A consumer electronics brand wants a palm-sized camera quadcopter for beginners, to be made under contract and sold with its own remote. Its buyers film at home and in gardens in still, dry air. They bump into walls and furniture, so each rotor must turn inside a closed guard ring. The aircraft must hold its place indoors without satellites and notice obstacles on all four sides. The pilot aims the camera from the remote.

Owners change the battery and the propellers by hand. The battery charges away from the aircraft from a standard USB-C plug, and must not reach its contacts if it is put in backwards.

The maker is a toy moulder with hand assembly. Its moulds open in a straight line, without side slides, and its line has no time for fitting or adjusting.

| Target or limit | Value |
|---|---|
| Volume | 100,000 a year |
| Size, propellers fitted | at most 190 wide, 165 long, 70 mm high |
| Flying mass | 110 g |
| Supply | 3.7 V nominal, 26 W average in flight |
| Flight time | 10 min |
| Lift at full throttle, full battery | at least 1.6 times the weight |
| Camera aim | 10° above level to straight down, full sweep within 2 s |
| Control range, open air | 80 m |
| Drop of 1 m on a wooden floor | shells, battery and electronics stay whole; a small part may break if it can be replaced |
| Battery housing | UL 94 V-0 material |
| Cost ex works, aircraft alone | 35 US dollars |

**Design reasoning**

**Lift inside a 165 mm length**

Flight time sets the rotor size. 26 W for ten minutes is 4.3 Wh, and a tenth of the charge should stay in the cell. 1,200 mAh at 3.7 V, or 4.44 Wh, would last only 9.2 min, so the cell has 1,330 mAh, or 4.92 Wh, and still nothing can be wasted. Ideal hover power falls as the propeller grows: a 40 mm propeller would need half as much again as a 60 mm one. At the length limit, two rings in line could be 82 mm outside, with 67 mm propellers. That saves about a tenth of the ideal power, but lengthens every ring and support by as much, and mass is already tight. I settle on 60.5 mm propellers in 64 mm bores, with rings 75 mm outside. Rotor centres lie 96 mm apart across and 72 mm fore and aft, so front and rear rings merge. Overall this gives 171 × 147 mm.

My mass budget comes to about 126 g, so I size the rotors for 0.31 N each (4 × 0.31 / 9.81 = 126 g). With a wide three-blade propeller, I estimate 13,700 rpm and 2.7 mN·m in hover. A 6,500 rpm/V motor gives 60 / (2π × 6,500) = 1.47 mN·m per ampere, so hover takes 1.8 A plus 0.2 A idle. It is rated at 3.4 mN·m and peaks at 4.8 mN·m with 3.5 A. On a full cell it should reach 18,400 rpm, and lift goes with speed squared: (18,400 / 13,700)² = 1.80. Brushed motors cost less, but their brushes would wear at this steady load. The bought outrunner carries its 1.5 mm shaft in two ball bearings, and a clip takes the rotor's thrust.

**Rings, supports and a hard floor**

Loose bumpers would be lighter than rings, but a curtain or table edge gets between them. I make each ring a hollow box, 5.5 mm wide and 7.6 mm high. The lower shell forms its channel and the upper shell its cap, with ABS walls about 1 mm thick. The cap's inner edge has a 3.6 mm radius to lead the air in.

The motor stands in a pod below the ring, held by one wide arm and two thin struts. Moulding the pods into the lower shell would save pieces, but one broken strut would then scrap the shell. A separate mount needs one mould for all four places. Its lugs lie in the ring's channel, and their wings bear on the back of the duct wall, so no screw takes the pull.

For the drop, I assume the aircraft stops within 10 mm. That is 100 g, or 124 N in all and 31 N a foot when it lands flat. If three supports share that, a strut 23 mm long and 1.6 × 2.6 mm sees 10.3 × 23 / 2 = 118 N·mm. Its slope and chamfers leave a section modulus of about 1.45 mm³, so that is 81 MPa. ABS yields near 40 MPa. The mount's supports are therefore what breaks, and thicker ones would block the duct and add mass.

**A battery in the space that the motors leave**

The motors need about 17 mm under the rings anyway, so the belly has free height. A pack on the fuselage's floor, level with the rings' undersides, would raise the roof by its 12.7 mm, from 61 to 74 mm overall, which is over the limit. I hang it below instead, 3.6 mm clear of the floor. It slides in from the tail on four hooks until a sprung latch drops behind it, and two lugs stop a reversed pack at the rear hooks. Windows above the hooks let the mould form them without slides. The 27 g cell sits 19 mm aft of centre and largely balances the camera, servo and turret at the nose.

Cover and lid are V-0 ABS, welded ultrasonically. A small board in the pack carries the protection and a charger with a USB-C socket. The current passes 20 A blades and two 20 AWG wires. The controller holds the total to 15 A through a shunt, below the cell's 26 A and the pack's protection.

**Aiming the camera for little money**

A stabilised gimbal would give steadier pictures, but needs more motors and a sensor on the camera. The cost aim rules it out, so I use one tilt axis with a 2 g plastic-geared servo. The servo doesn't fit beside the camera with its shaft along the tilt axis: 18.6 + 15 = 33.6 mm, and the nose is only 34.6 mm over its cheeks before walls. It lies behind the camera and drives it through module 0.5 gears of 30 and 34 teeth in the left cheek. The 105° of tilt takes 105 × 34 / 30 = 119° of the servo's 180°.

The camera weighs about 4 g. Even with all of it at the lens face, 13 mm out, its weight takes 0.5 mN·m of the 10 rated and 20 peak; the rest is there for friction and the flex. A squeezed O-ring on one trunnion keeps the camera from flopping in the gears' play. The two shells close the trunnion seats between them, so the camera is simply laid in.

**Seeing sideways and down**

Four separate obstacle sensors in the ring rims would need four receivers and long leads. One turret on the roof looks out 50 mm above the floor, well clear of the propellers at 26 mm. Four infrared lamps flash in turn, and one receiver with an all-round lens listens. The receiver's post is the highest point, so a spacer passes a blow through the board into ribs of the turret's base.

A camera in the chin watches the floor to hold position, and a barometer under foam holds height. The flight board stands on four silicone grommets to keep vibration from its gyroscope.

**Tooling, wires and assembly**

At 100,000 a year all the rigid plastic pieces that we make are injection moulded, except the window, which is die cut from polycarbonate sheet. Propellers are PA6, which bends when it strikes something. Where mould halves slide shut on each other, the faces lean 3.5°, so that no slides are needed.

Three leads run under each wide arm and through the hollow web to a plug rated 3.5 A a contact. The camera's flex hangs in a slack loop. The turret and servo plugs have different pitches, so they can't be swapped. The control aerial lies along the tail and the video aerial across it in the front left ring, about 80 mm away.

Everything drops into the lower shell from above: video board, motors on their mounts, camera, servo, then flight board. The upper shell arrives with turret and button fitted, locates on twelve ribs and four spigots, and takes 18 screws from below. Then the propellers go on, matched by moulded dots, and the pack slides in last.

**Against the brief's table**

- Volume: the processes suit it; the line's pace is to be tested, as leads and bonded parts are fitted by hand.
- Size: met, 171 × 147 × 61 mm.
- Mass: missed, about 126 g against 110 g. The guards named below add to it, and 1 mm walls leave no cheap saving of that size: will the buyer accept a heavier aircraft, and the power that it takes?
- Supply and power: 3.7 V met. Hover is estimated at 6.9 A, or 25.6 W, without the guards. Hover power grows with mass to the power 1.5, so it reaches 26 W at 126 × (26 / 25.6)^(2/3) = 127 g. That leaves only about 1 g for all the guards, so I expect the 26 W average to be missed; it is to be tested with them fitted. Either other pieces must lose the guards' mass or the buyer must allow more power.
- Flight time: not shown without the guards, and probably missed with them. With a tenth kept back, 4.92 Wh lasts 60 × 0.9 × 4.92 / 26 = 10.2 min, but those 2% rest on an estimated power and the cell's nominal capacity. Ten minutes allow 6 × 0.9 × 4.92 = 26.6 W, which hover reaches at 126 × (26.6 / 25.6)^(2/3) = 129 g, so guards of more than about 3 g use that up. The cell's final size must follow from the power measured with the guards on, and from its capacity at that current.
- Lift: about 1.8 times the weight by estimate on a full cell, but without the guards. At 126 × 1.8 / 1.6 = 142 g the margin is gone, and sooner by whatever air the guards block, so it is to be tested with them fitted. It falls as the cell drains.
- Camera aim: range met, 15° up to 90° down against 10° and 90°. The sweep takes 105 / 60 = 1.75 s against 2 s if the servo turns the camera at 60°/s. That isn't shown yet: the O-ring's friction and the flex's pull must be worked out against the rated 10 mN·m, and the sweep timed.
- Obstacles on four sides and holding position: fitted for, to be tested.
- Control range: to be tested.
- Drop: to be tested. I expect a motor mount to break first, and a new one means opening the shells. The pack hangs only 3.6 mm up, so within the assumed 10 mm it strikes the floor too: the load on its cover, cell and hooks must be worked out before release.
- Battery and propellers by hand: no tools needed. The latch's force and the propeller's pull, about 25 N, are to be tested.
- Reversed battery: met; it stops more than 30 mm short of home.
- USB-C charging away from the aircraft: fitted for, to be tested.
- V-0 housing: the material is V-0 ABS, but V-0 depends on thickness, so the grade must be listed for the 1 mm wall.
- Cost: not costed; bought parts, mouldings and hand assembly must be added up against the 35 dollars before tooling is ordered. The single tilt axis, the one shared receiver, the common motor mount and the slide-free moulds serve it.

One danger and one trade-off remain. The rings guard the sides only: hubs and blade edges stand up to about 1.4 mm above the rims, open to a finger from above. Each ring therefore needs guards above and below that keep out a child's finger, the upper one removable by hand. The model that follows doesn't have these guards, so this need is missed: they must be in before release, with their grid and their seats on the rings worked out, and their cost in mass, lift and flight time worked out and tested. The camera also doesn't correct roll.

design.py (build123d, millimetres) builds the pieces and their assembly, and ends with product, the parts list, where each made piece names the folder of its shop programs. Its other words: bodies: what moves as one, the first standing still; joins: how the copies of a body hold; joints: a tree, each at 0 in the pose drawn; after: joints that move first; couples: gears, screws, belts and cables; followers: pushed along until they touch; cables: drawn only; order: each copy with the way it comes from, and how far; show: about six seconds of the product at work; comes_out: pulls right out; limbs: a latch, tab or flap that bends as part of its piece; yearly: how many are made in a year; spec: the ratings, loads, sizes and flows of such a product; drives: what moves each axis; tools: tool points with their payload; balances: it walks, flies, swims or balances. Part 1 of 3:

FILE: design.py
"""Ring-guard camera quadcopter: four brushless rotors, a tilting nose camera and an infrared turret. The nose points to -y."""

import math
from functools import cache

from build123d import *


WALL, STOUT = 1.0, 1.2
DRAFT, SHUT_OFF = 1.0, 3.5  # on walls, and where a mould's halves slide shut on each other
INNER_R = WALL / 2  # in the corners between walls
PILOT, CLEAR, BOSS, HEAD_ROOM = 1.1, 1.6, 3.1, 3.0  # for 1.4 mm thread-forming screws
SCREW_LONG, SCREW_RING, SCREW_SHORT, SCREW_MOTOR = 8, 6, 4, 4

# Rotors and guard rings
ROTOR_X, ROTOR_Y = 48, 36
RING_OUT, RING_IN = 37.5, 32
RING_BOTTOM, LIP_SEAM, SEAM, RING_TOP = 17, 20.9, 23, 24.6
LIP_R, RIM_R, NOTCH_R, RING_TAPER = 3.6, 0.9, 4, 5
SCOOP_R = 32.5  # where the ducts bite into the fuselage
FLOOR, SCREW_PAD = RING_BOTTOM + WALL, RING_BOTTOM - 0.3
ROTORS = {  # place, heading of the wide arm, heading of one blade, sense of rotation seen from above
    "front left": ((ROTOR_X, -ROTOR_Y), 120, 50, -1),
    "front right": ((-ROTOR_X, -ROTOR_Y), 60, 27, 1),
    "rear right": ((-ROTOR_X, ROTOR_Y), -60, 102, -1),
    "rear left": ((ROTOR_X, ROTOR_Y), -120, 84, 1),
}
CENTRES = [r[0] for r in ROTORS.values()]
STRUT_ANGLES = (120, -120)  # from the wide arm
NICK_ANGLES, NOSE_NICK, NICK_W, NICK_R, NICK_H = (38, -38), -110, 5, 36.3, 0.8  # in the rings' lower edges; headings on the left side
KEY_ANGLES, KEY_TIP, SPIGOT = (90, 150, 210), 19.4, 1  # ribs (from the wide arm, the way the rotor turns) and bosses that locate one shell in the other
DOTS, DOT_D = {-1: 1, 1: 2}, 1.2  # moulded on each hub and under its ring: one for clockwise, two for anticlockwise

# Fuselage sections: y, half width and height of the crease, crown, half width at the seam, flare into the web, share of the cheek's facet
BACK = [
    (-64.0, 12.8, 11.0, 0.2, 15.8, 0, 0), (-63.2, 12.8, 21.4, 0.4, 15.9, 0, 1), (-62.6, 12.8, 28.0, 0.8, 16.0, 0, 1), (-61.4, 12.8, 37.0, 1.0, 16.2, 0, 1),
    (-59.6, 12.8, 40.8, 1.1, 16.3, 0, 1), (-56, 12.8, 43.1, 1.2, 16.5, 0, 1), (-50, 12.8, 44.3, 1.3, 16.7, 0, 1),
    (-38, 12.8, 44.8, 1.3, 16.6, 0, 0.9), (-28, 12.6, 44.5, 1.3, 16.7, 0.5, 0.5), (-20, 12.5, 44.0, 1.3, 17.0, 3, 0.15),
    (-12, 12.3, 43.3, 1.3, 17.3, 8.2, 0), (-6, 12.1, 42.7, 1.3, 17.5, 14, 0), (0, 12.0, 42.1, 1.3, 17.5, 17, 0),
    (6, 11.9, 41.4, 1.3, 17.5, 14, 0), (12, 11.7, 40.4, 1.3, 17.4, 8.2, 0), (20, 11.4, 38.9, 1.3, 17.2, 3, 0),
    (28, 11.1, 37.1, 1.3, 16.9, 0.5, 0), (40, 10.6, 34.2, 1.2, 16.3, 0, 0), (50, 10.1, 31.1, 1.1, 14.7, 0, 0),
    (55, 9.8, 29, 1.2, 13.2, 0, 0), (58, 9.6, 26, 1.7, 11.8, 0, 0), (59.6, 9.5, 21.1, 1.1, 10.8, 0, 0),
]
CHIN = [
    (-63.2, 12.6, 24.4, 0.1, 13.0, 0, 0), (-62.4, 12.7, 20.6, 0.1, 13.7, 0, 0), (-60.6, 12.8, 17.2, 0.1, 15.1, 0, 0),
    (-56, 12.8, 13.4, 0.1, 16.3, 0, 0), (-50, 12.8, 10.6, 0.1, 16.2, 0, 0), (-41, 12.8, 8.2, 0.1, 15.5, 0, 0),
    (-32, 12.8, 7.1, 0.1, 15.3, 0, 0), (-17, 12.8, 6.6, 0.1, 15.3, 0, 0),
]
FACET, BACK_SECTIONS = 3, 47
CHIN_END = -20.2
TAIL = [(15.4, 30), (14.6, 49), (12.7, 55.5), (10.8, 59)]  # plan of the tail at the seam
TAIL_END = 59.6

# Camera bay and tilt axis
BAY_W, BAY_END, BROW, SILL = 9.8, -41.3, 39, 11
JAMB = 0.9  # the edges of the bay's mouth stand so far forward at the seam, which gives the moulds their shut-off
TILT_Y, TILT_Z, TILT_UP, TILT_DOWN = -50, 28.5, 15, 90
TRUNNION, SEAT_W, BULGE_R, BULGE_X = 3, 5.2, 4.5, 17.3
FLAG_W, FLAG_L, OVERTRAVEL = 2.8, 8, 5  # on the right trunnion: it meets a rib so many degrees above the range
DAMPER, DAMPER_ROOM = 0.8, 0.64  # an O-ring on the left trunnion, whose friction keeps the camera from flopping in the gears' play
CAM_W, CAM_H, CAM_CORNER, CAM_CREASE, CAM_FRONT, CAM_BACK = 18.6, 17.4, 2.8, 5.5, 9.4, 6.5
NECK_D, NECK_END, BEZEL_D, LENS_FACE = 16.4, 10, 17.6, 13
LENS_RING_D, WINDOW_D, WINDOW_T, WINDOW_SEAT = 11.4, 7.8, 1.0, 1.25
CAM_SCREW_X = 6.7
MODULE_W, MODULE_H, BARREL_D, BARREL_H = 8.5, 3.5, 7, 1.6
FLEX_SLOT, FLEX_EXIT, FLEX_Z, FLEX_GAP = 13.2, -3.8, 20.2, 2.4  # for the flex and its 24-way end, 12.5 wide
GEAR_M, GEAR_TEETH, PINION_TEETH, GEAR_X, GEAR_W, KEY_D = 0.5, 34, 30, 11.4, 1.6, 2.8
SERVO_Y = TILT_Y + GEAR_M * (GEAR_TEETH + PINION_TEETH) / 2 + 0.1  # spread for the trunnions' play and the mouldings' scatter
SERVO_X, SERVO_L, SERVO_T, SERVO_NOSE, SERVO_SHAFT = (-7.5, 7.5), 16, 8.2, 4, 3.6  # 2 g servo

# Turret and power button
TURRET_Y, TURRET_W, TURRET_L, TURRET_CORNER = -25.2, 22.6, 27.4, 4
TURRET_SEAT, TURRET_SEAM, TURRET_TOP, DOME_R = 43.2, 50.2, 56.4, 50
COLLAR_D, COLLAR_TOP, POST_D, POST_TOP = 10, 57.4, 5.2, 61
HOOD_D, HOOD_L = 5.2, 6.8  # wide enough for a moulded wall round a 3 mm lamp
PORTS = [(0, 9.0), (90, 8.1), (180, 9.0), (270, 8.1)]  # heading, and where the hood begins
TURRET_SCREWS, TURRET_LEAD = [(5.5, -6.3), (-5.5, 6.3)], (5.5, 6.3)
TURRET_BOARD, TURRET_BOARD_Z, LEG_PITCH, LEG_BEND, LEAD_HOLE = (17.4, 21), 46.3, 2.54, 3, 5.2  # the lead's JST SUR plug passes
TURRET_PEG, PEG_D, PEG_NOTCH = (0, TURRET_BOARD[1] / 2), 2.4, 3.2  # the upper shell is gated on this peg, whose vestige stands in a notch of the board
RECEIVER_PITCH, SPACER_D, SPACER_L = 2, 6, 6.9
BAFFLE_BORE, BAFFLE_WALL, BAFFLE_LEAD_IN, BAFFLE_GAP = SPACER_D + 0.3, 0.9, 0.3, 0.8  # a tube in the cover round the receiver, which ends above the board's parts
BUTTON_Y, BUTTON_D, BUTTON_NECK, BUTTON_END, BUTTON_GAP = 0.8, 9.6, 4.4, 7.4, 0.25
LEAF_Z, LEAF_PEG = 38.8, 17

# Motor mount, motor and propeller
POD_R, POD_BOTTOM, POD_WAIST, POD_TOP, MOTOR_SEAT = 8.5, 3.6, 9.6, 12.7, 9.5
ARM_W, ARM_H, STRUT_W, STRUT_H = 4.4, 3.2, 1.6, 2.6
CHANNEL_R, LUG_CHAMFER = 0.4, 0.4  # in the wide arm, round the leads; under the lugs, clear of the ring channel's rounded corners
ARM_LOW, ARM_HIGH = 10.9, 18.8  # top of the supports at the pod and at the ring
ARM_WINDOW, ARM_RING, ARM_FIELD = (18.5, 23.5), 25.3, (27, 30.6)  # along the wide arm: its window, and the shallow ring and field on its top
PLATE_W, PLATE_IN, LUG_R, LUG_TOP = 8, 31.6, 34.6, 19.8
WING_W, WING_R, LEAD_TOP = 11, (33.2, 35), 19.5
PLUG_WAY = (3.6, 7.4)  # in the pod's floor, from this radius and so wide: the motor's plug, 6.8 x 2, drops through
FOOT_R = 6.6
MOTOR_PCD, MOTOR_SCREW, SHAFT_D, SHAFT_FLAT = 6.6, 1.4, 1.5, 0.2  # three M1.4 on a 6.6 circle
MOTOR_HOLES = (60, 180, 300)
BELL_D, BELL_BOTTOM, BELL_TOP, STATOR_D, STATOR_Z, STACK = 17.2, 13, 18.4, 13, 14.2, 3
BEARING_D, BEARING_W, BEARINGS_Z, TUBE_D = 4, 2, (10.4, 16), 5  # 681X
HUB_D, HUB_BOTTOM, HUB_TOP = 10.5, 21, 26
HUB_GRIP = 23.7  # the bore is tight only above this height, so that a propeller pulls off with about 25 N
# The winding suits this blade. Hover, 0.31 N a rotor, takes 13,700 rpm, 2.7 mN m and 2 A; a full cell gives 18,400 rpm at 3.5 A, 1.8 times the weight
MOTOR_KV, MOTOR_RPM, IDLE_AMPS, RATED_AMPS, PEAK_AMPS = 6500, 18400, 0.2, 2.5, 3.5
PROP_R, BLADE_EDGE = 30.3, 0.7  # edges that fill in the mould
BLADE = [  # radius, leading and trailing edge from the blade's centre line, height of that line, pitch angle, thickness
    (3.6, 2.0, -2.2, 23.6, 31, 1.4), (7, 3.6, -3.8, 23.0, 32, 1.3), (10.5, 5.4, -5.6, 22.4, 31, 1.2),
    (14, 6.3, -6.2, 22.1, 28, 1.15), (18, 6.1, -6.1, 22.4, 25.5, 1.1), (22, 5.5, -5.7, 22.9, 23, 1.1),
    (26, 4.8, -5.1, 23.4, 20.5, 1.1), (31, 3.8, -4.1, 24.0, 18, 1.1),
]

# Battery pack, which slides on under the belly
PACK_FRONT, PACK_L, PACK_W, PACK_BOTTOM, PACK_SEAM, PACK_TOP, PACK_R = -20, 69, 30, 4, 13.9, 16.7, 7
PACK_END, PACK_CORNER = PACK_FRONT + PACK_L, (2.4, 6)
CELL, CELL_Y, THERMISTOR = (25, 49, 10), -5.5, (-8.5, 12.4)  # the cell has 0.7 to swell into
CELL_ROOM, CELL_RIBS = 26, (5, 32)  # between the ribs that centre a pouch of 25 +- 0.5
PACK_BOARD, PACK_BOARD_Y, PACK_BOARD_Z = (27.4, 11.6), -12.9, 8.8
PLUG_W, PLUG_H, PLUG_Z, PLUG_EAR, BLADE_PITCH = 8, 3.6, 9.8, (5.8, -25.2), 3.6
HOOKS, HOOK_L, HOOK_LIP, HOOK_T, HOOK_RAMP, LID_W = (-11.5, 25), 7, 1.2, 1.5, (2.5, 1), 30.8
WELD_DEPTH, WELD_STOCK, WELD_SEAM, SKIRT_T = 1.2, 0.2, 0.06, 1.05  # the lid's ultrasonic shear joint: the moulded interference melts down to the fused seam
PACK_KEY, PACK_GRIP = (29, 34), (26, 29, 32, 35, 38)  # lugs in the lid's grooves, which stop a reversed pack at the rear hooks
RAIL_X, RAIL_Z = LID_W / 2 + 0.25, PACK_TOP - WALL - 0.05
LATCH_W, LATCH_ROOT, LATCH_END, LATCH_T, BARB, LATCH_LIFT, LATCH_STOP = 9, 31, 57, (2.4, 1.6), 1.3, 5.5, (53, 2.5)
LATCH_PAD = (54.6, 55.8, 1.6)  # from, to, and how far it stands under the belly, where a fingertip behind the pack lands

# Boards and other fittings inside
FLIGHT_Z, FLIGHT_HOLES = 29, [(10, -15), (-10, -15), (8.4, 30), (-8.4, 30)]
FLIGHT_OUTLINE = [(13.2, -18.4), (13.2, 20), (11.6, 33.4)]
VIDEO_Z, VIDEO_BOARD, VIDEO_Y, VIDEO_HOLES = 21.5, (26, 38), 7.5, [(10.3, 23.8), (-10.4, 12.5)]
REST_D, REST_GAP, REST_HOLE = 2.2, 0.15, 2.6  # a post through the video board takes the power key's push, and clears the soft-mounted flight board in flight
BOARD_T, THIN_BOARD_T = 1.0, 0.8
GROMMET_D, GROMMET_WAIST, GROMMET_BORE, GROMMET_LIP, LIP_SQUEEZED = 4.4, 3, 2, 1.0, 0.85
SHOULDER = BOARD_T + 2 * LIP_SQUEEZED
MOTOR_SOCKETS = [(9.3, -5.6), (-9.3, -5.6), (-9.3, 6.2), (9.3, 6.2)]  # Molex Pico-Lock 1.5, 3.5 A a contact, mouths outward, in the order of the rotors
SOCKETS = {"servo": (-2.7, -8.6), "turret": (2.7, -8.6), "video": (9.6, 17.6), "left lamp": (2.7, 7.6), "right lamp": (-2.7, 7.6)}
SUPPLY_HOLES, AERIAL_HOLE = [(-4.2, -16), (4.2, -16)], (-10.8, 25)  # plus first
VIDEO_FLEX, FLOW_FLEX, VIDEO_SOCKET, VIDEO_RADIO = (0, -6.6), (-8, 2.6), (9.6, 2), (0, 17)
SH_PITCH, SUR_PITCH = 1.0, 0.8  # JST SH and JST SUR, whose rows of pins all lie fore and aft
RADIO_SOCKET = (-4.5, 6.1)  # the ESP32-S3-MINI-1U's coaxial socket, from the module's middle
TAIL_PINS, WEB_PINS, WIRE_PIN = [(-10.3, 35), (-8.7, 40), (-10.3, 45)], [(45, 0.9), (50, -0.9), (55, 0.9)], 1.4  # staggered: the two aerials are woven between them
CELL_HOLES, THERMISTOR_HOLES = [(-2.4, 3.8), (2.2, 3.8)], [(-5.5, 2.9), (-5.5, 4.5)]  # on the pack's board
USB_X, CHARGE_LAMP, PACK_POSTS = -11.1, (-11.6, 0), (9.8, 3.4)  # likewise
SWITCH_W, SWITCH_BUTTON, SWITCH_TRAVEL = 6, 3.5, 0.25
SWITCH_H, BAROMETER, FOAM, FOAM_WINDOW = 4.3, (0, 26), (7, 7, 2), 4
FLOW_Y, FLOW_Z, PAD_Z = -34, 9.6, 6.0  # downward camera
LAMP_X, VENTS = 25, (16.4, 18.8, 21.2)
WEB_SCREWS = [(38, 0), (-38, 0)]
DEEP_SCREWS, DEEP_SEAT = [(10.9, -23.6), (-10.9, -23.6), (8.2, 53), (-8.2, 53)], 19

UP, DOWN = (Align.CENTER, Align.CENTER, Align.MIN), (Align.CENTER, Align.CENTER, Align.MAX)


def lean(height, angle=DRAFT):
    return abs(height) * math.tan(math.radians(angle))


def polar(centre, radius, angle):
    return centre[0] + radius * math.cos(math.radians(angle)), centre[1] + radius * math.sin(math.radians(angle))


def block(x0, x1, y0, y1, z0, z1):
    return Solid.make_box(abs(x1 - x0), abs(y1 - y0), abs(z1 - z0), Plane((min(x0, x1), min(y0, y1), min(z0, z1))))


def pin(at, root, tip, d, draft=0.0):
    """An upright boss or hole, d across at its tip and wider by the draft at its root."""
    place = Plane((*at, tip), z_dir=(0, 0, root - tip))
    if draft:
        return Solid.make_cone(d / 2, d / 2 + lean(root - tip, draft), abs(root - tip), place)
    return Solid.make_cylinder(d / 2, abs(root - tip), place)


def rod(start, way, length, d, draft=0.0):
    """A round pin or hole in any direction, d across at its start."""
    place = Plane(start, z_dir=way)
    return Solid.make_cone(d / 2, d / 2 + lean(length, draft), length, place) if draft else Solid.make_cylinder(d / 2, length, place)


def rib(x0, x1, y0, y1, root, tip, draft=0.6):
    """A block of these sizes at its tip, wider by the draft at its root."""
    with BuildPart() as p:
        with BuildSketch(Plane(((x0 + x1) / 2, (y0 + y1) / 2, tip))):
            Rectangle(abs(x1 - x0), abs(y1 - y0))
        extrude(amount=root - tip, taper=-draft)
    return p.part


def prism(place, corners, length):
    """A polygon drawn on this plane, extruded by half the length to each side."""
    with BuildPart() as p:
        with BuildSketch(place):
            Polygon(*corners, align=None)
        extrude(amount=length / 2, both=True)
    return p.part


def eased(room, mouth, radius=INNER_R):
    """The room inside a cup with all its edges rounded, but for those of its mouth, which is the face farthest along this direction."""
    rim = room.faces().sort_by(Axis((0, 0, 0), mouth))[-1].edges()
    return room.solid().fillet(radius, [e for e in room.edges() if e not in rim])


def octagon(w, h, corner, inset=0.0, place=Plane.XY):
    with BuildSketch(place) as s:
        Rectangle(w - 2 * inset, h - 2 * inset)
        chamfer(s.vertices(), corner - 0.6 * inset)
    return s.sketch


MOUNTS = [Location((*centre, 0), (0, 0, arm)) for centre, arm, *_ in ROTORS.values()]
RING_SCREWS = [polar(centre, LUG_R, arm + turn) for centre, arm, *_ in ROTORS.values() for turn in STRUT_ANGLES]
SEAT_SCREWS = WEB_SCREWS + [polar(centre, LUG_R, arm + 180) for centre, arm, *_ in ROTORS.values()]  # in the webs, and at each ring's outer corner
SERVO_END = SERVO_Y - SERVO_NOSE + SERVO_L


# ---------------------------------------------------------------- the skin

def even(rows, count):
    """Rows at even steps on smooth curves through the given ones, which keeps a loft from bulging."""
    steps = [math.hypot(b[0] - a[0], b[2] - a[2], 0.4 * (b[5] - a[5])) for a, b in zip(rows, rows[1:])]
    rates = [[(v - u) / h for u, v in zip(a, b)] for a, b, h in zip(rows, rows[1:], steps)]
    slopes = [rates[0], *([2 * p * q / (p + q) if p * q > 0 else 0 for p, q in zip(a, b)] for a, b in zip(rates, rates[1:])), rates[-1]]
    out = []
    for i in range(count):
        s, k = i * sum(steps) / (count - 1), 0
        while k < len(steps) - 1 and s > steps[k]:
            s, k = s - steps[k], k + 1
        t, h = s / steps[k], steps[k]
        out.append([(1 + 2 * t) * (1 - t) ** 2 * a + t * (1 - t) ** 2 * h * p + t * t * (3 - 2 * t) * b + t * t * (t - 1) * h * q
                    for a, b, p, q in zip(rows[k], rows[k + 1], slopes[k], slopes[k + 1])])
    return out


def hull(rows, count, side, wall):
    """The fuselage above (side 1) or below (-1) the seam: a crowned face between two creases, and flanks that flare into the webs. With wall: the room inside."""
    rows, sections = even(rows, count), []
    for k, (y, x, z, crown, waist, flare, facet) in enumerate(rows):
        a, b = rows[max(k - 1, 0)], rows[min(k + 1, count - 1)]
        along = Vector(b[0] - a[0], side * (b[2] - a[2])).normalized()
        y, high = y + wall * along.Y, side * (z - SEAM) - wall * along.X
        x, waist, blend = x - 0.8 * wall, waist - 1.05 * wall, math.tanh(flare / 3.5)
        foot = -2.6 + blend * (3.3 - wall)
        if side > 0 and y < TILT_Y:  # the nose runs on below the seam
            foot -= 14 * ((y - TILT_Y) / (BACK[0][0] - TILT_Y)) ** 2
        out, rise = waist - x, high - foot
        back, low = y + facet * FACET * along.Y, high - facet * FACET * along.X - (1 - facet) * 0.097 * rise
        flank = [(x + (0.25 + 0.5 * facet) * out, low), (x + (0.68 + 0.16 * facet) * out, low - 0.19 * rise), (waist - 0.08 * out, low - 0.43 * rise),
                 (waist - 0.04 * out + 0.04 * flare, foot + (0.23 - 0.115 * blend) * rise), (waist - 0.02 * out + 0.42 * flare, foot + (0.11 - 0.035 * blend) * rise), (waist + flare, foot)]
        left, right = ([Vector(way * u, back, SEAM + side * v) for u, v in flank] for way in (1, -1))
        ends = [Vector(way * (waist + flare), back, SEAM + side * min(foot - 1.4, -4)) for way in (1, -1)]
        roof = [Vector(u, y, SEAM + side * v) for u, v in ((-x, high), (0, high + 2 * crown), (x, high))]
        sections.append(Wire([Edge.make_bezier(*roof), Edge.make_line(roof[2], left[0]), Edge.make_bezier(*left), Edge.make_line(left[-1], ends[0]),
                              Edge.make_line(*ends), Edge.make_line(ends[1], right[-1]), Edge.make_bezier(*right[::-1]), Edge.make_line(right[0], roof[0])]))
    return Solid.make_loft(sections)


def ring_plan(inset, z):
    """The four rings and the webs between them, seen from above."""
    r, notch = RING_OUT - inset, NOTCH_R + inset
    angle = math.degrees(math.asin(ROTOR_Y / (RING_OUT + NOTCH_R)))
    centre = (ROTOR_X, ROTOR_Y)
    start, end = polar(centre, r, -angle), polar(centre, r, 180)
    with BuildSketch(Plane.XY.offset(z)) as plan:
        with BuildLine():
            ThreePointArc(start, polar(centre, r, 90), end)
            mirror(about=Plane.XZ)
            RadiusArc((start[0], -start[1]), start, notch)
            mirror(about=Plane.YZ)
            Line(end, (-end[0], end[1]))
            Line((end[0], -end[1]), (-end[0], -end[1]))
        make_face()
    return plan.sketch


@cache
def ring_caps(wall):
    """The rounded tops of the rings and webs. With wall: the room inside."""
    with BuildPart() as caps:
        extrude(ring_plan(wall, LIP_SEAM - 4 * wall), RING_TOP - LIP_SEAM + 3 * wall, dir=(0, 0, 1))
        if not wall:
            fillet(caps.edges().group_by(Axis.Z)[-1].filter_by(GeomType.CIRCLE), RIM_R)
        add([pin(c, 0, 2 * SEAM, 2 * (RING_IN + wall)) for c in CENTRES], mode=Mode.SUBTRACT)
        lips = caps.edges().filter_by(GeomType.CIRCLE).group_by(Axis.Z)[-1]
        fillet([e for e in lips if abs(e.radius - RING_IN - wall) < 0.01], LIP_R - wall)
    return caps.part


def bay(wall, side):
    """The camera's bay in the upper (side 1) or lower shell, widening away from the seam. With wall: with the cheeks' inner walls."""
    root, tip, edge = SEAM + side * 26, SEAM - side * 5, BROW if side > 0 else SILL
    if wall:
        return rib(-BAY_W - wall, BAY_W + wall, -80, BAY_END + wall, root, tip, 0.6)
    end = [(BAY_END - JAMB, tip), (BAY_END - JAMB, SEAM - side), *((BAY_END + lean(z - tip, 0.6), z) for z in (edge, root))]
    return rib(-BAY_W, BAY_W, -80, BAY_END + 1, root, tip, 0.6) & prism(Plane.YZ, [(-79, tip), *end, (-79, root)], 4 * BAY_W)


def turret_seat(wall):
    with BuildPart() as seat:
        extrude(octagon(TURRET_W, TURRET_L + 0.6 * wall, TURRET_CORNER, -wall, Plane((0, TURRET_Y - 0.3 * wall, TURRET_SEAT - wall))), 6, taper=-DRAFT)
    return seat.part


@cache
def upper_room(wall):
    """All that lies inside the upper shell's wall."""
    with BuildPart() as room:
        add(hull(BACK, BACK_SECTIONS, 1, wall))
        add([pin(c, 2 * SEAM, SEAM - 6, 2 * (SCOOP_R + wall), 0.6) for c in CENTRES], mode=Mode.SUBTRACT)
        add(ring_caps(wall))
        add([bay(wall, 1), turret_seat(wall)], mode=Mode.SUBTRACT)
    return room.part


def tail_plan(inset, back, z):
    with BuildSketch(Plane.XY.offset(z)) as plan:
        with BuildLine():
            flank = [(x - inset, y - back * (y > PACK_END)) for x, y in TAIL]
            Spline(*flank)
            mirror(about=Plane.YZ)
            ThreePointArc(flank[-1], (0, TAIL_END - back), (-flank[-1][0], flank[-1][1]))
            Line(flank[0], (-flank[0][0], flank[0][1]))
        make_face()
    return plan.sketch


@cache
def lower_body(wall):
    """The lower shell as one solid: ring channels, webs, chin and tail. With wall: all that lies inside its wall."""
    top, bottom = SEAM + wall, RING_BOTTOM + wall
    with BuildPart() as chin:
        add(hull(CHIN, 20, -1, wall))
        add(rib(-30, 30, CHIN_END - wall - 0.1, 0, 0, SEAM + 6), mode=Mode.SUBTRACT)
        add(block(-30, 30, -70, 0, top, 2 * SEAM), mode=Mode.SUBTRACT)
    with BuildPart() as body:
        extrude(ring_plan(wall - lean(wall, RING_TAPER), top), top - bottom, dir=(0, 0, -1), taper=RING_TAPER)
        loft([tail_plan(0.7 * wall, 0.9 * wall, top), tail_plan(0.7 * wall + 1.8, 0.9 * wall + 0.6, bottom)], ruled=True)
        add([pin(c, bottom - 1, top + 1, 2 * (RING_IN + wall - 0.04), DRAFT) for c in CENTRES], mode=Mode.SUBTRACT)
        if wall == WALL:
            fillet(body.faces().sort_by(Axis.Z)[0].edges(), INNER_R)
        add(chin.part)
        add(bay(wall, -1), mode=Mode.SUBTRACT)
        if wall == WALL:  # where the chin's floor meets its rear wall and the bay's walls
            low = body.edges().filter_by(lambda e: e.center().Z < FLOOR - 1)
            fillet([e for e in low if e.center().Y > CHIN_END - 2 or abs(e.center().X) < BAY_W + 1.4 and e.bounding_box().size.X + e.bounding_box().size.Y > 1], INNER_R)
    return body.part


# ---------------------------------------------------------------- shells

def bay_mouth(side):
    """The opening from the bay into the fuselage, under the brow or over the sill."""
    return rib(-BAY_W + 0.4, BAY_W - 0.4, BAY_END - JAMB - 0.6, BAY_END + 1.8, SEAM - side * 5, BROW if side > 0 else SILL)


def cheek_slots(x0, x1, width, root):
    """Where the lower shell's tongues rise into the cheeks' inner walls and close the trunnions' seats."""
    flank = [(width / 2 + lean(TILT_Z - z, SHUT_OFF), z) for z in (root, TILT_Z)]
    outline = prism(Plane.YZ, [(TILT_Y + way * u, z) for way in (1, -1) for u, z in flank[::way]], 4 * BAY_W)
    return [rib(way * x0, way * x1, TILT_Y - width, TILT_Y + width, root, TILT_Z) & outline for way in (1, -1)]


def trunnion_bore():
    return rod((-BAY_W - 1.8, TILT_Y, TILT_Z), (1, 0, 0), 2 * BAY_W + 3.6, TRUNNION + 0.2)


def gear_keepers():
    """Ribs in the left cheek that keep the two gears on their shafts."""
    return [rib(GEAR_X + GEAR_W + 0.5, BULGE_X + 1, y - 0.45, y + 0.45, TURRET_SEAT + 1, TILT_Z - 1.5) for y in (TILT_Y, SERVO_Y)]


def ring_keys():
    """Ribs across the rings' caps, whose tapered tips reach into the lower shell's channels and bear on both walls."""
    inner, outer = RING_IN + WALL + 0.15, RING_OUT - WALL - 0.08
    waist = outer - lean(SEAM - KEY_TIP - 0.7, RING_TAPER)
    key = prism(Plane.XZ, [(inner - 0.6, RING_TOP), (inner - 0.6, LIP_SEAM), (inner, LIP_SEAM), (inner, KEY_TIP + 0.7), (inner + 0.5, KEY_TIP), (waist - 0.5, KEY_TIP), (waist, KEY_TIP + 0.7),
                           (outer, SEAM), (outer + 0.4, SEAM), (outer + 0.4, RING_TOP)], 2) & rib(0, RING_OUT, -0.45, 0.45, RING_TOP, KEY_TIP)
    return [key.moved(Location((*centre, 0), (0, 0, arm + sense * a))) & ring_caps(0.6 * WALL) for centre, arm, _, sense in ROTORS.values() for a in KEY_ANGLES]


def roof_height(y):
    (y0, _, z0, c0, *_), (y1, _, z1, c1, *_) = next((a, b) for a, b in zip(BACK, BACK[1:]) if b[0] >= y)
    return z0 + c0 + (z1 + c1 - z0 - c0) * (y - y0) / (y1 - y0)


def lip_seats(radius):
    return [pin(c, LIP_SEAM, SEAM + 2, 2 * radius) for c in CENTRES]


def button_plan(gap, z):
    """The round power button and its neck."""
    with BuildSketch(Plane((0, BUTTON_Y, z))) as plan:
        Circle(BUTTON_D / 2 + gap)
        Rectangle(BUTTON_NECK + 2 * gap, BUTTON_END + gap, align=(Align.CENTER, Align.MIN))
    return plan.sketch


def button_face():
    z = roof_height(BUTTON_Y) - 0.08
    return Plane((0, BUTTON_Y, z), x_dir=(1, 0, 0), z_dir=(0, roof_height(BUTTON_Y) - roof_height(BUTTON_Y + 1), 1))


@cache
def make_power_button():
    """It hangs on a leaf under the roof, and its stem presses the switch."""
    face, end = button_face(), BUTTON_Y + BUTTON_END
    with BuildPart() as button:
        extrude(button_plan(0, LEAF_Z), 8)
        split(bisect_by=face, keep=Keep.BOTTOM)
        split(bisect_by=face.offset(-1.2), keep=Keep.TOP)
        with BuildSketch(face):  # the relief on its face
            Circle(3.1)
            Circle(2.3, mode=Mode.SUBTRACT)
            Rectangle(2.8, 4, align=(Align.CENTER, Align.MAX), mode=Mode.SUBTRACT)
            Rectangle(0.8, 3.6, align=(Align.CENTER, Align.MAX))
        extrude(amount=-0.3, mode=Mode.SUBTRACT)
        add(block(-BUTTON_NECK / 2, BUTTON_NECK / 2, end - WALL, end, LEAF_Z - 0.5, roof_height(end) - 0.7))
        add(block(-BUTTON_NECK / 2, BUTTON_NECK / 2, end - WALL, LEAF_PEG + 2, LEAF_Z - 0.9, LEAF_Z))
        add(pin((0, LEAF_PEG), LEAF_Z - 2, LEAF_Z + 1, 1.6), mode=Mode.SUBTRACT)
        add(pin((0, BUTTON_Y), roof_height(BUTTON_Y) - 0.8, FLIGHT_Z + BOARD_T + SWITCH_H + 0.1, 1.5, DRAFT))
    return button.part


@cache
def make_upper_shell():
    with BuildPart() as bulges:  # over the trunnions
        for way in (1, -1):
            with BuildSketch(Plane.YZ.offset(way * (BULGE_X - 3))):
                with Locations((TILT_Y, TILT_Z - 4)):
                    SlotCenterToCenter(8, 2 * BULGE_R + 0.6, 90)
            extrude(amount=way * 3, taper=8)
        with BuildSketch(Plane.XZ):
            Polygon((-BULGE_X, SEAM + 0.4), (BULGE_X, SEAM + 0.4), (BULGE_X - 0.9, TILT_Z + 6), (0.9 - BULGE_X, TILT_Z + 6), align=None)
        extrude(amount=70, mode=Mode.INTERSECT)
    with BuildPart() as shell:
        add(hull(BACK, BACK_SECTIONS, 1, 0))
        add(bulges.part)
        add([pin(c, 2 * SEAM, SEAM - 6, 2 * SCOOP_R, 0.6) for c in CENTRES], mode=Mode.SUBTRACT)
        add(ring_caps(0))
        add(upper_room(WALL).cut(*gear_keepers()), mode=Mode.SUBTRACT)
        add(block(-99, 99, -99, 99, 0, SEAM).cut(*lip_seats(LUG_R)), mode=Mode.SUBTRACT)
        add([bay(0, 1), turret_seat(0)], mode=Mode.SUBTRACT)
        add([bay_mouth(1), *cheek_slots(BAY_W - 0.6, BAY_W + 1.8, SEAT_W, SEAM - 1), trunnion_bore()], mode=Mode.SUBTRACT)
        extrude(button_plan(BUTTON_GAP, LEAF_Z), 8, mode=Mode.SUBTRACT)
        add([pin((0, LEAF_PEG), roof_height(LEAF_PEG) - 0.7, LEAF_Z, BOSS, DRAFT), pin((0, LEAF_PEG), LEAF_Z + 0.2, LEAF_Z - 1.2, 1.5)])  # for the button's leaf
        add(pin((TURRET_PEG[0], TURRET_Y + TURRET_PEG[1]), TURRET_SEAT - 0.3, TURRET_BOARD_Z - 0.1, PEG_D, DRAFT))  # locates the turret
        holes = [(at, CLEAR) for at in TURRET_SCREWS] + [(TURRET_LEAD, LEAD_HOLE)]
        add([pin((x, TURRET_Y + y), TURRET_SEAT - 2, TURRET_SEAT + 1, d) for (x, y), d in holes], mode=Mode.SUBTRACT)
        top = TILT_Z + SERVO_T / 2  # a rib holds the servo down, and its ramp draws it into mesh
        add(rib(-0.45, 0.45, SERVO_Y + 3, SERVO_END + 2, TURRET_SEAT - 0.6, top - 3.4))
        add(prism(Plane.YZ, [(SERVO_Y, top), (SERVO_END + 0.05, top), (SERVO_END + 0.05, top - 1), (SERVO_END + 1.55, top - 4), (SERVO_Y, top - 4)], 2), mode=Mode.SUBTRACT)
        add([pin(at, RING_TOP, LUG_TOP, BOSS - 0.1, 0.6) & ring_caps(0.6 * WALL) for at in RING_SCREWS + SEAT_SCREWS])
        add(ring_keys())
        add([pin(at, min(roof_height(at[1]) - 1.6, TURRET_SEAT - 0.5), SEAM - SPIGOT, BOSS - 0.2, 0.6) for at in DEEP_SCREWS])
        add(pin((0, LATCH_STOP[0]), roof_height(LATCH_STOP[0]) - 0.6, FLOOR + LATCH_STOP[1], 1.8, 0.6))  # saves the latch from being bent too far
        add([pin(at, LUG_TOP - 1, SCREW_PAD + SCREW_RING + 0.55, PILOT, 0.5) for at in RING_SCREWS + SEAT_SCREWS], mode=Mode.SUBTRACT)
        add([pin(at, SEAM - SPIGOT - 1, DEEP_SEAT + SCREW_LONG + 0.6, PILOT, 0.5) for at in DEEP_SCREWS], mode=Mode.SUBTRACT)
    return shell.part


def hook_windows(z0, z1):
    """Over each hook of the battery rails, so that the mould needs no slide."""
    return [rib(way * (RAIL_X - HOOK_LIP - 0.1), way * (RAIL_X + 1), y - HOOK_L / 2 - 0.1, y + HOOK_L / 2 + 0.1, SEAM, RAIL_Z - HOOK_T, SHUT_OFF) & block(-RAIL_X, RAIL_X, y - HOOK_L, y + HOOK_L, z0, z1)
            for y in HOOKS for way in (1, -1)]


def hook(y, way):
    """It hangs under the belly. At the rear its lip is ramped on top and cut back at the side, to gather a pack that comes low or aside."""
    front, rear, (run, fall), edge = y - HOOK_L / 2, y + HOOK_L / 2, HOOK_RAMP, RAIL_X - HOOK_LIP
    with BuildPart() as p:
        with BuildSketch(Plane.YZ.offset(way * RAIL_X)):
            Polygon((front, RAIL_Z - HOOK_T), (rear, RAIL_Z - HOOK_T), (rear, RAIL_Z - fall), (rear - run, RAIL_Z), (front, RAIL_Z), align=None)
        extrude(amount=-way * HOOK_LIP)
        add(prism(Plane.XY.offset(RAIL_Z), [(way * edge, rear - run), (way * (edge + HOOK_LIP / 3), rear), (way * edge, rear)], 4), mode=Mode.SUBTRACT)
        add(block(way * RAIL_X, way * (RAIL_X + WALL), front, rear, RAIL_Z - HOOK_T, RING_BOTTOM + 0.3))
    return p.part


def plug_notch():
    return rib(-PLUG_W / 2 - 0.1, PLUG_W / 2 + 0.1, CHIN_END - 2, CHIN_END + 5, FLOOR + 1, PLUG_Z, SHUT_OFF)


def mount_notches():
    """Where the motor mounts' end plates close the ducts' walls, and the motor leads come in."""
    wall, floor = pin((0, 0), FLOOR, SEAM, 2 * (RING_IN + 1.2 + INNER_R)), pin((0, 0), RING_BOTTOM - 0.5, SEAM, 2 * (RING_IN + 0.95))
    notch = block(RING_IN - 1.5, RING_OUT, -PLATE_W / 2 - 0.1, PLATE_W / 2 + 0.1, RING_BOTTOM - 0.5, SEAM) & (wall + floor)
    lead = block(RING_IN, RING_IN + 5, -1.3, 1.3, RING_BOTTOM - 0.5, FLOOR + 0.5)
    return [notch.moved(m * Rot(0, 0, a)) for m in MOUNTS for a in (0, *STRUT_ANGLES)] + [lead.moved(m) for m in MOUNTS]


def at_nicks(shape):
    return [shape.moved(Location((x, y, 0), (0, 0, a if x > 0 else 180 - a))) for x, y in CENTRES for a in (*NICK_ANGLES, *[NOSE_NICK] * (y < 0))]


def nicks():
    return at_nicks(block(NICK_R, RING_OUT + 1, -NICK_W / 2, NICK_W / 2, RING_BOTTOM - 1, RING_BOTTOM + NICK_H))


def tilt_stop():
    """A rib in the right cheek, which the flag on the camera's trunnion meets."""
    y = TILT_Y + (Rot(-TILT_UP - OVERTRAVEL, 0, 0) * Pos(0, -FLAG_W / 2, -FLAG_L)).position.Y
    return rib(-GEAR_X - GEAR_W, -BAY_W - 0.5, y - STOUT, y, SILL, SEAM - 0.1) & lower_body(WALL / 2)


def flow_ribs():
    """Four ribs with lead-ins clock the downward camera by its square body."""
    x, top = MODULE_W / 2 + 0.08, FLOW_Z + 2.8
    return [prism(Plane.XZ.offset(-FLOW_Y - dy), [(way * u, z) for u, z in ((x, PAD_Z + 1.9), (x + 1.9, PAD_Z + 1.9), (x + 1.9, top), (x + 0.6, top), (x, top - 0.8))], 0.9)
            for way in (1, -1) for dy in (-3, 3)]

@cache
def make_lower_shell():
    with BuildPart() as shell:
        add(lower_body(0))
        add(rib(-6, 6, FLOW_Y - 6, FLOW_Y + 10, PAD_Z + 2.3, PAD_Z, 5))  # pad round the downward camera
        add(lower_body(WALL), mode=Mode.SUBTRACT)
        add(lip_seats(RING_IN + 1.3), mode=Mode.SUBTRACT)
        add(at_nicks(block(NICK_R - WALL, NICK_R + 0.2, -NICK_W / 2 - 0.9, NICK_W / 2 + 0.9, FLOOR - 0.3, FLOOR + NICK_H)))  # the wall behind them
        add([bay_mouth(-1), plug_notch(), *nicks()], mode=Mode.SUBTRACT)
        add(cheek_slots(BAY_W + 0.15, BAY_W + 1.0, SEAT_W - 0.2, SEAM - 0.5))
        add(trunnion_bore(), mode=Mode.SUBTRACT)
        add([pin(at, RING_BOTTOM + 0.2, SCREW_PAD, HEAD_ROOM, 15) for at in RING_SCREWS + SEAT_SCREWS])
        add([pin(polar(centre, LUG_R + 1, arm - sense * (16 + 4 * k)), RING_BOTTOM + 0.2, RING_BOTTOM - 0.3, DOT_D, 15) for centre, arm, _, sense in ROTORS.values() for k in range(DOTS[sense])])
        # the camera's stop, and the tongue that the bay wall straddles under the flex
        add([tilt_stop(), rib(0.2 - FLEX_SLOT / 2, FLEX_SLOT / 2 - 0.2, BAY_END + 1.05, BAY_END + 1.95, PAD_Z + 2.6, FLEX_Z - FLEX_GAP / 2)])
        # screw seats
        add([pin(at, FLOOR - 0.3, LUG_TOP, BOSS + 0.4, DRAFT) for at in SEAT_SCREWS])
        add([pin(at, RING_BOTTOM + 0.5 if at[1] > 0 else PAD_Z + 1.4, SEAM, HEAD_ROOM + 1.8, 0.6) for at in DEEP_SCREWS])
        add([pin(at, SEAM + 1, SEAM - SPIGOT, BOSS - 0.1, 7) for at in DEEP_SCREWS], mode=Mode.SUBTRACT)
        add(mount_notches(), mode=Mode.SUBTRACT)
        # servo cradle, plug seats and the downward camera's pocket
        add([pin((x, SERVO_Y - SERVO_NOSE + 0.6), PAD_Z + 2.3, TILT_Z - 2.7, 2.8, 0.6) for x in SERVO_X])
        add([rib(0.84 * x - 0.45, 0.84 * x + 0.45, SERVO_Y - SERVO_NOSE, SERVO_END - 6.5, PAD_Z + 1.9, TILT_Z - SERVO_T / 2) for x in SERVO_X])
        add(block(SERVO_X[0] - 0.05, SERVO_X[1] + 0.05, SERVO_Y - SERVO_NOSE - 0.05, SERVO_END, TILT_Z - SERVO_T / 2, TILT_Z), mode=Mode.SUBTRACT)
        add([pin((way * PLUG_EAR[0], PLUG_EAR[1]), PAD_Z + 1.4, PLUG_Z + 2, BOSS, DRAFT) for way in (1, -1)])
        add(pin((0, FLOW_Y), PAD_Z + 1.6, FLOW_Z, BARREL_D + 2, DRAFT))
        add([pin((0, FLOW_Y), FLOW_Z + 1, PAD_Z - 1, BARREL_D + 0.1), pin((0, FLOW_Y), FLOW_Z + 0.1, FLOW_Z - 0.5, BARREL_D, 35)], mode=Mode.SUBTRACT)
        add(flow_ribs())
        # board posts, aerial pins, lamp sockets and vents
        add([pin((0, BUTTON_Y), FLOOR - 0.3, VIDEO_Z, REST_HOLE + 0.8, DRAFT), pin((0, BUTTON_Y), VIDEO_Z, FLIGHT_Z - REST_GAP, REST_D, 0.6)])
        add([pin(at, FLOOR - 0.3, top, WIRE_PIN, 0.6) for pins, top in ((TAIL_PINS, SEAM + 2), (WEB_PINS, SEAM - 0.6)) for at in pins])
        add([pin(at, FLOOR - 0.3, FLIGHT_Z - LIP_SQUEEZED, BOSS + 0.1, 0.6) for at in FLIGHT_HOLES])
        add([pin(at, FLOOR - 0.3, VIDEO_Z, BOSS, DRAFT) for at in VIDEO_HOLES])
        add([pin((way * LAMP_X, 0), FLOOR - 0.3, FLOOR + 1.5, 5, DRAFT) for way in (1, -1)])
        add([pin((way * LAMP_X, 0), RING_BOTTOM - 1, FLOOR + 2, 3.1) for way in (1, -1)], mode=Mode.SUBTRACT)
        with BuildSketch(Plane.XY.offset(RING_BOTTOM - 0.5)):
            with Locations(*[(way * x, 0) for x in VENTS for way in (1, -1)]):
                SlotOverall(6, 1.3, 90)
        extrude(amount=2, mode=Mode.SUBTRACT)
        # battery rails and latch
        add([hook(y, way) for y in HOOKS for way in (1, -1)])
        add(hook_windows(RAIL_Z + 0.5, FLOOR + 0.2), mode=Mode.SUBTRACT)
        with BuildSketch(Plane.YZ):  # the latch is thicker at its root, where it bends most
            Polygon((LATCH_ROOT - 10, FLOOR - 0.1), (PACK_END + 4, FLOOR - 0.1), (PACK_END, RING_BOTTOM + LATCH_T[1]), (LATCH_ROOT, RING_BOTTOM + LATCH_T[0]), align=None)
        extrude(amount=LATCH_W / 2 + 0.5, both=True)
        with BuildSketch(Plane.XY.offset(RING_BOTTOM - 0.5)):
            with Locations((0, LATCH_ROOT)):
                Rectangle(LATCH_W + 2, LATCH_END - LATCH_ROOT + 1, align=(Align.CENTER, Align.MIN))
                Rectangle(LATCH_W, LATCH_END - LATCH_ROOT, align=(Align.CENTER, Align.MIN), mode=Mode.SUBTRACT)
            fillet(vertices().group_by(Axis.Y)[-1], 1.5)
        extrude(amount=LATCH_T[0] + 1, mode=Mode.SUBTRACT)
        with BuildSketch(Plane.YZ):  # barb and finger pad
            Polygon((PACK_END + 0.2, RING_BOTTOM + 0.2), (PACK_END + 0.2, RING_BOTTOM - BARB), (PACK_END + 2.5, RING_BOTTOM - BARB), (LATCH_PAD[0], RING_BOTTOM - LATCH_PAD[2]),
                    (LATCH_PAD[1], RING_BOTTOM - LATCH_PAD[2]), (LATCH_END, RING_BOTTOM - 0.3), (LATCH_END, RING_BOTTOM + 0.2), align=None)
        extrude(amount=LATCH_W / 2 - 0.5, both=True)
        # screw holes
        add([pin(at, RING_BOTTOM - 1, LUG_TOP + 1, CLEAR) for at in RING_SCREWS + SEAT_SCREWS], mode=Mode.SUBTRACT)
        add([pin(at, SEAM + 1, DEEP_SEAT - 1, CLEAR) for at in DEEP_SCREWS], mode=Mode.SUBTRACT)
        add([pin(at, PAD_Z - 1, DEEP_SEAT, HEAD_ROOM, 0.5) for at in DEEP_SCREWS], mode=Mode.SUBTRACT)
        add([pin(at, FLIGHT_Z, FLIGHT_Z - SCREW_SHORT - 2.6, PILOT, 0.5) for at in FLIGHT_HOLES], mode=Mode.SUBTRACT)
        add([pin(at, VIDEO_Z + 1, VIDEO_Z + BOARD_T - SCREW_SHORT - 0.55, PILOT, 0.5) for at in VIDEO_HOLES], mode=Mode.SUBTRACT)
        add([pin((way * PLUG_EAR[0], PLUG_EAR[1]), PLUG_Z + 3, PLUG_Z + 3 - SCREW_SHORT - 0.55, PILOT, 0.5) for way in (1, -1)], mode=Mode.SUBTRACT)
    return shell.part


# ---------------------------------------------------------------- rotors

def support_top(r):
    return ARM_LOW + (ARM_HIGH - ARM_LOW) * (r - POD_R) / (PLATE_IN - POD_R)


def support(width, below_top, depth, r0, r1, y=0.0):
    """A bar that rises along +x from the pod to the ring."""
    with BuildPart() as bar:
        with BuildSketch(Plane.XZ.offset(-y)):
            Polygon(*[(r, support_top(r) - below_top - d) for r, d in ((r0, 0), (r0, depth), (r1, depth), (r1, 0))], align=None)
        extrude(amount=width / 2, both=True)
    return bar.part


def lead_way():
    """The motor's plug drops through the pod's floor. Its leads are then laid from below into the pod's wall, the wide arm and its end plate."""
    half, (inner, width) = ARM_W / 2 - WALL, PLUG_WAY
    window = block(inner, POD_R, -width / 2, width / 2, POD_BOTTOM, MOTOR_SEAT + INNER_R + 0.1) & pin((0, 0), 0, POD_TOP, 2 * (POD_R - 1.1))
    channel = support(2 * half, WALL, 9, POD_R - 1.3, PLATE_IN + 0.5).solid()
    channel = channel.fillet(CHANNEL_R, channel.edges().filter_by(lambda e: e.length > 10).group_by(Axis.Z)[-1])
    return [window, channel, block(PLATE_IN + 0.45, RING_OUT, -half, half, POD_TOP, LEAD_TOP)]


def lug(top):
    """It lies in the ring's channel, and its wings bear on the back of the duct's wall, so that no screw takes the support's pull."""
    with BuildPart() as p:
        for inner, width in ((WING_R[0], WING_W), (RING_IN + 0.5, PLATE_W - 0.4)):
            with BuildSketch(Plane.XY.offset(FLOOR)):
                Circle(WING_R[1])
                Circle(inner, mode=Mode.SUBTRACT)
                Rectangle(RING_OUT, width, align=(Align.MIN, Align.CENTER), mode=Mode.INTERSECT)
            extrude(amount=top - FLOOR)
            if width == WING_W:
                chamfer(p.edges().group_by(Axis.Z)[0].filter_by(GeomType.CIRCLE).group_by(SortBy.RADIUS)[0], LUG_CHAMFER)
    return p.part


@cache
def make_motor_mount():
    """The wide arm points along +x."""
    channel = ARM_W - 2 * WALL
    with BuildPart() as plate:
        with BuildSketch(Plane.XZ):
            Polygon((PLATE_IN, RING_BOTTOM), (RING_IN + 0.8, RING_BOTTOM), (RING_IN + 0.85, FLOOR), (RING_IN + 0.8, LIP_SEAM), (PLATE_IN + 0.07, LIP_SEAM), align=None)
        revolve(axis=Axis.Z)
        add(rib(0, RING_OUT, -PLATE_W / 2 + 0.06, PLATE_W / 2 - 0.06, RING_BOTTOM - 0.5, LIP_SEAM + 0.5), mode=Mode.INTERSECT)
    with BuildPart() as strut:
        add(support(STRUT_W, 0, STRUT_H, POD_R - 0.7, PLATE_IN + 0.3))
        chamfer(strut.edges().filter_by(lambda e: e.length > 10).group_by(Axis.Z)[-1], 0.35)
        add(rib(POD_R - 0.7, POD_R + 0.35, -STRUT_W / 2 + 0.1, STRUT_W / 2 - 0.1, ARM_LOW - 0.8, POD_TOP - 0.1, DRAFT))
        add(plate.part)
        add([lug(LUG_TOP), block(RING_IN + 0.5, LUG_R + 1.3, -2.2, 2.2, FLOOR, LUG_TOP)])  # clamped between the shells
        chamfer(strut.edges().group_by(Axis.X)[-1].sort_by(Axis.Z)[0], LUG_CHAMFER)
        add(pin((LUG_R, 0), FLOOR - 1, LUG_TOP + 1, CLEAR), mode=Mode.SUBTRACT)
    with BuildPart() as mount:
        with BuildSketch(Plane.XZ):
            Polygon((1.7, MOTOR_SEAT - WALL), (POD_R - 1.1, MOTOR_SEAT - WALL), (POD_R - 1.0, POD_BOTTOM), (POD_R - 0.12, POD_BOTTOM), (POD_R, POD_WAIST),
                    (POD_R - 0.05, POD_TOP), (POD_R - 1.0, POD_TOP), (POD_R - 1.1, MOTOR_SEAT), (1.7, MOTOR_SEAT), align=None)
            fillet(vertices().group_by(Axis.X)[1], INNER_R)  # above and below its floor
        revolve(axis=Axis.Z)
        add(support(ARM_W, 0, ARM_H - 0.25, POD_R - 0.9, PLATE_IN + 0.3))
        add(plate.part)
        add(lug(LEAD_TOP + WALL))  # between the web's floor and the upper shell's lip
        with PolarLocations(0, 2, STRUT_ANGLES[0], 240):
            add(strut.part)
        add(lead_way(), mode=Mode.SUBTRACT)
        add(support(channel - 0.7, ARM_H - 0.75, 0.7, ARM_WINDOW[0] + 0.6, ARM_WINDOW[1] - 0.6, 0.45))  # keeps the leads in
        add(support(channel, -1, WALL + CHANNEL_R + 1.1, *ARM_WINDOW), mode=Mode.SUBTRACT)
        ring = pin((ARM_RING, 0), 0, SEAM, channel) - pin((ARM_RING, 0), 0, SEAM, channel / 2)
        add([support(channel, -1, 1.15, *ARM_FIELD), support(ARM_W, -1, 1.15, ARM_WINDOW[1], ARM_FIELD[0]) & ring], mode=Mode.SUBTRACT)
        add([pin(polar((0, 0), MOTOR_PCD / 2, a), MOTOR_SEAT - 2, MOTOR_SEAT + 1, CLEAR) for a in MOTOR_HOLES], mode=Mode.SUBTRACT)
    return mount.part


def foot_notches():
    """Room for the motor's leads, whichever way round the foot is screwed on."""
    return [Rot(0, 0, a) * block(PLUG_WAY[0] + 0.8, POD_R, -1.6, 1.6, MOTOR_SEAT - 2.5 * WALL, MOTOR_SEAT) for a in (0, *STRUT_ANGLES)]


@cache
def make_foot():
    top = MOTOR_SEAT - WALL
    with BuildPart() as foot:
        with BuildSketch(Plane.XZ):
            Polygon((1.7, top), (1.7, top - WALL), (FOOT_R - 1.15, top - WALL), (FOOT_R - 1.0, 0), (FOOT_R, 0), (FOOT_R + 0.1, POD_BOTTOM - 2.2), (POD_R - 0.6, POD_BOTTOM - 1.3),
                    (POD_R - 0.15, POD_BOTTOM - 0.9), (POD_R - 0.15, POD_BOTTOM - 0.05), (FOOT_R, POD_BOTTOM - 0.05), (FOOT_R - 0.1, top), align=None)
        revolve(axis=Axis.Z)
        with PolarLocations(FOOT_R - 0.5, 3):
            Box(3, 2.6, 1.8, mode=Mode.SUBTRACT)
        add(foot_notches(), mode=Mode.SUBTRACT)
        add([pin(polar((0, 0), MOTOR_PCD / 2, a), top - 2, top + 1, CLEAR) for a in MOTOR_HOLES], mode=Mode.SUBTRACT)
    return foot.part


def shaft_section(d, flat, place):
    with BuildSketch(place) as s:
        Circle(d / 2)
        with Locations((d / 2 - flat, 0)):
            Rectangle(d, d, align=(Align.MIN, Align.CENTER), mode=Mode.SUBTRACT)
    return s.sketch


def blade_line(row, sense, t):
    """A point of a blade's chord: t is 0 at the trailing and 1 at the leading edge."""
    r, lead, trail, z, pitch, _ = row
    y = trail + (lead - trail) * t
    return Vector(r, sense * y, z + y * math.tan(math.radians(pitch)))


@cache
def propeller(sense):
    """Three blades; sense 1 turns anticlockwise seen from above."""
    sections = []
    for row in BLADE:
        back, middle, front = (blade_line(row, sense, t) for t in (0, 0.55, 1))
        edge, camber, swell = Vector(0, 0, BLADE_EDGE / 2), Vector(0, 0, 0.06 * (row[1] - row[2])), Vector(0, 0, row[5] - BLADE_EDGE / 2 + 0.15)
        sections.append(Wire([Edge.make_bezier(back + edge, middle + camber + swell, front + edge), Edge.make_line(front + edge, front - edge),
                              Edge.make_bezier(front - edge, middle + camber - swell, back - edge), Edge.make_line(back - edge, back + edge)]))
    with BuildPart() as blade:
        add(Solid.make_loft(sections))
        with BuildSketch():  # the squared tip with its round corners
            corner = 4.25
            Polygon((0, -9), (22, -9), (22, -7.2), (PROP_R - 0.15, -corner + 0.5), (PROP_R - 0.15, corner - 0.5), (22, 7.2), (22, 9), (0, 9), align=None)
            fillet(vertices().group_by(Axis.X)[-1], 2.2)
        extrude(amount=2 * HUB_TOP, mode=Mode.INTERSECT)
    with BuildPart() as prop:
        add(pin((0, 0), HUB_BOTTOM, HUB_TOP, HUB_D - 0.12, 0.7))
        fillet(prop.edges().group_by(Axis.Z)[-1], 0.4)
        with PolarLocations(0, 3):
            add(blade.part)
        add(pin((0, 0), HUB_BOTTOM - 1, HUB_TOP - 1.2, HUB_D - 2.6, DRAFT), mode=Mode.SUBTRACT)  # cored
        add(pin((0, 0), HUB_TOP - 1, HUB_BOTTOM, 4, DRAFT))
        extrude(shaft_section(SHAFT_D - 0.04, SHAFT_FLAT - 0.02, Plane.XY.offset(HUB_BOTTOM)), HUB_TOP - HUB_BOTTOM, mode=Mode.SUBTRACT)  # 0.04 tight on the shaft's barbs
        extrude(shaft_section(SHAFT_D + 0.04, SHAFT_FLAT, Plane.XY.offset(HUB_BOTTOM)), HUB_GRIP - HUB_BOTTOM, mode=Mode.SUBTRACT)
        add([pin((0, 0), HUB_BOTTOM, HUB_BOTTOM + 0.5, SHAFT_D - 2 * SHAFT_FLAT, 45), pin((0, 0), HUB_TOP, HUB_TOP - 0.4, 2.2, 20)], mode=Mode.SUBTRACT)
        add([pin(polar((0, 0), HUB_D / 2 - 2.2, 40 * k), HUB_TOP, HUB_TOP - 0.2, DOT_D, 20) for k in range(DOTS[sense])], mode=Mode.SUBTRACT)
    return prop.part


def make_propeller_cw():
    return propeller(-1)


def make_propeller_ccw():
    return propeller(1)


# The motor is bought whole

def make_motor_base():
    with BuildPart() as base:
        with BuildSketch(Plane.XY.offset(MOTOR_SEAT)):
            Circle(TUBE_D / 2 + 0.4)
            with PolarLocations(MOTOR_PCD / 2 - 1, 3, MOTOR_HOLES[0]):
                SlotCenterToCenter(2, 3)
        extrude(amount=2)
        add(pin((0, 0), MOTOR_SEAT, BEARINGS_Z[1] + BEARING_W, TUBE_D))
        add([pin((0, 0), MOTOR_SEAT, BEARINGS_Z[0] + BEARING_W, BEARING_D), pin((0, 0), BEARINGS_Z[1], HUB_TOP, BEARING_D), pin((0, 0), 0, HUB_TOP, BEARING_D - 0.8)], mode=Mode.SUBTRACT)
        add([pin(polar((0, 0), MOTOR_PCD / 2, a), MOTOR_SEAT, MOTOR_SEAT + 3, MOTOR_SCREW) for a in MOTOR_HOLES], mode=Mode.SUBTRACT)
    return base.part


@cache
def make_motor_stator():
    with BuildPart() as stator:
        with BuildSketch(Plane.XY.offset(STATOR_Z)):
            Circle(STATOR_D / 2)
            Circle(STATOR_D / 2 - 0.5, mode=Mode.SUBTRACT)
            with PolarLocations(STATOR_D / 2, 9, 20):
                Rectangle(2, 0.9, mode=Mode.SUBTRACT)
            with PolarLocations(STATOR_D / 2 - 2.1, 9):
                Rectangle(3.6, 1.1)
            Circle(TUBE_D / 2 + 0.7)
            Circle(TUBE_D / 2, mode=Mode.SUBTRACT)
        extrude(amount=STACK)
    return stator.part


def make_motor_winding():
    with BuildPart() as winding:
        with BuildSketch(Plane.YZ.offset(TUBE_D / 2 + 0.8)) as coil:
            with Locations((0, STATOR_Z + STACK / 2)):
                RectangleRounded(2.2, STACK + 2.2, 1)
                Rectangle(1.1, STACK, mode=Mode.SUBTRACT)
        with BuildPart(mode=Mode.PRIVATE) as one:
            extrude(coil.sketch, 2.5)
        with PolarLocations(0, 9):
            add(one.part)
        with BuildSketch(Plane.XY.offset(STATOR_Z - 1.3)):  # the links from coil to coil
            Circle(5.1)
            Circle(4.1, mode=Mode.SUBTRACT)
        extrude(amount=0.7)
    return winding.part


def make_motor_bearing():
    with BuildPart() as bearing:
        Cylinder(BEARING_D / 2, BEARING_W, align=UP)
        Cylinder(SHAFT_D / 2, BEARING_W, align=UP, mode=Mode.SUBTRACT)
        for z in (0, BEARING_W):
            with BuildSketch(Plane.XY.offset(z)):
                Circle(BEARING_D / 2 - 0.35)
                Circle(SHAFT_D / 2 + 0.35, mode=Mode.SUBTRACT)
            extrude(amount=0.15, both=True, mode=Mode.SUBTRACT)
    return bearing.part


def make_motor_magnet_ring():
    with BuildPart() as ring:
        with BuildSketch(Plane.XY.offset(BELL_BOTTOM)):
            Circle(BELL_D / 2)
            Circle(BELL_D / 2 - 0.6, mode=Mode.SUBTRACT)
        extrude(amount=BELL_TOP - BELL_BOTTOM)
        chamfer(ring.edges().filter_by(GeomType.CIRCLE).group_by(SortBy.RADIUS)[-1], 0.25)
        with BuildSketch(Plane.XY.offset(STATOR_Z)):
            with PolarLocations(STATOR_D / 2 + 0.3, 12):
                Rectangle(1.3, 2.6, align=(Align.MIN, Align.CENTER))
        extrude(amount=STACK)
    return ring.part


def make_motor_cap():
    r = BELL_D / 2 - 0.6
    with BuildPart() as cap:
        with BuildSketch(Plane.XZ):
            Polygon((SHAFT_D / 2, BEARINGS_Z[1] + BEARING_W + 0.05), (1.1, BEARINGS_Z[1] + BEARING_W + 0.05), (1.1, BELL_TOP + 0.3), (r - 1, BELL_TOP + 0.1), (r - 1, BELL_TOP - 1), (r, BELL_TOP - 1),
                    (r, BELL_TOP + 0.2), (r - 0.5, BELL_TOP + 0.6), (3.4, BELL_TOP + 1.3), (3.0, HUB_BOTTOM), (SHAFT_D / 2, HUB_BOTTOM), align=None)
        revolve(axis=Axis.Z)
        with BuildSketch(Plane.XY.offset(BELL_TOP - 0.5)):
            Circle(r - 1.1)
            Circle(4.2, mode=Mode.SUBTRACT)
            with PolarLocations(5, 5):
                Rectangle(6, 1.7, mode=Mode.SUBTRACT)
        extrude(amount=3, mode=Mode.SUBTRACT)
    return cap.part
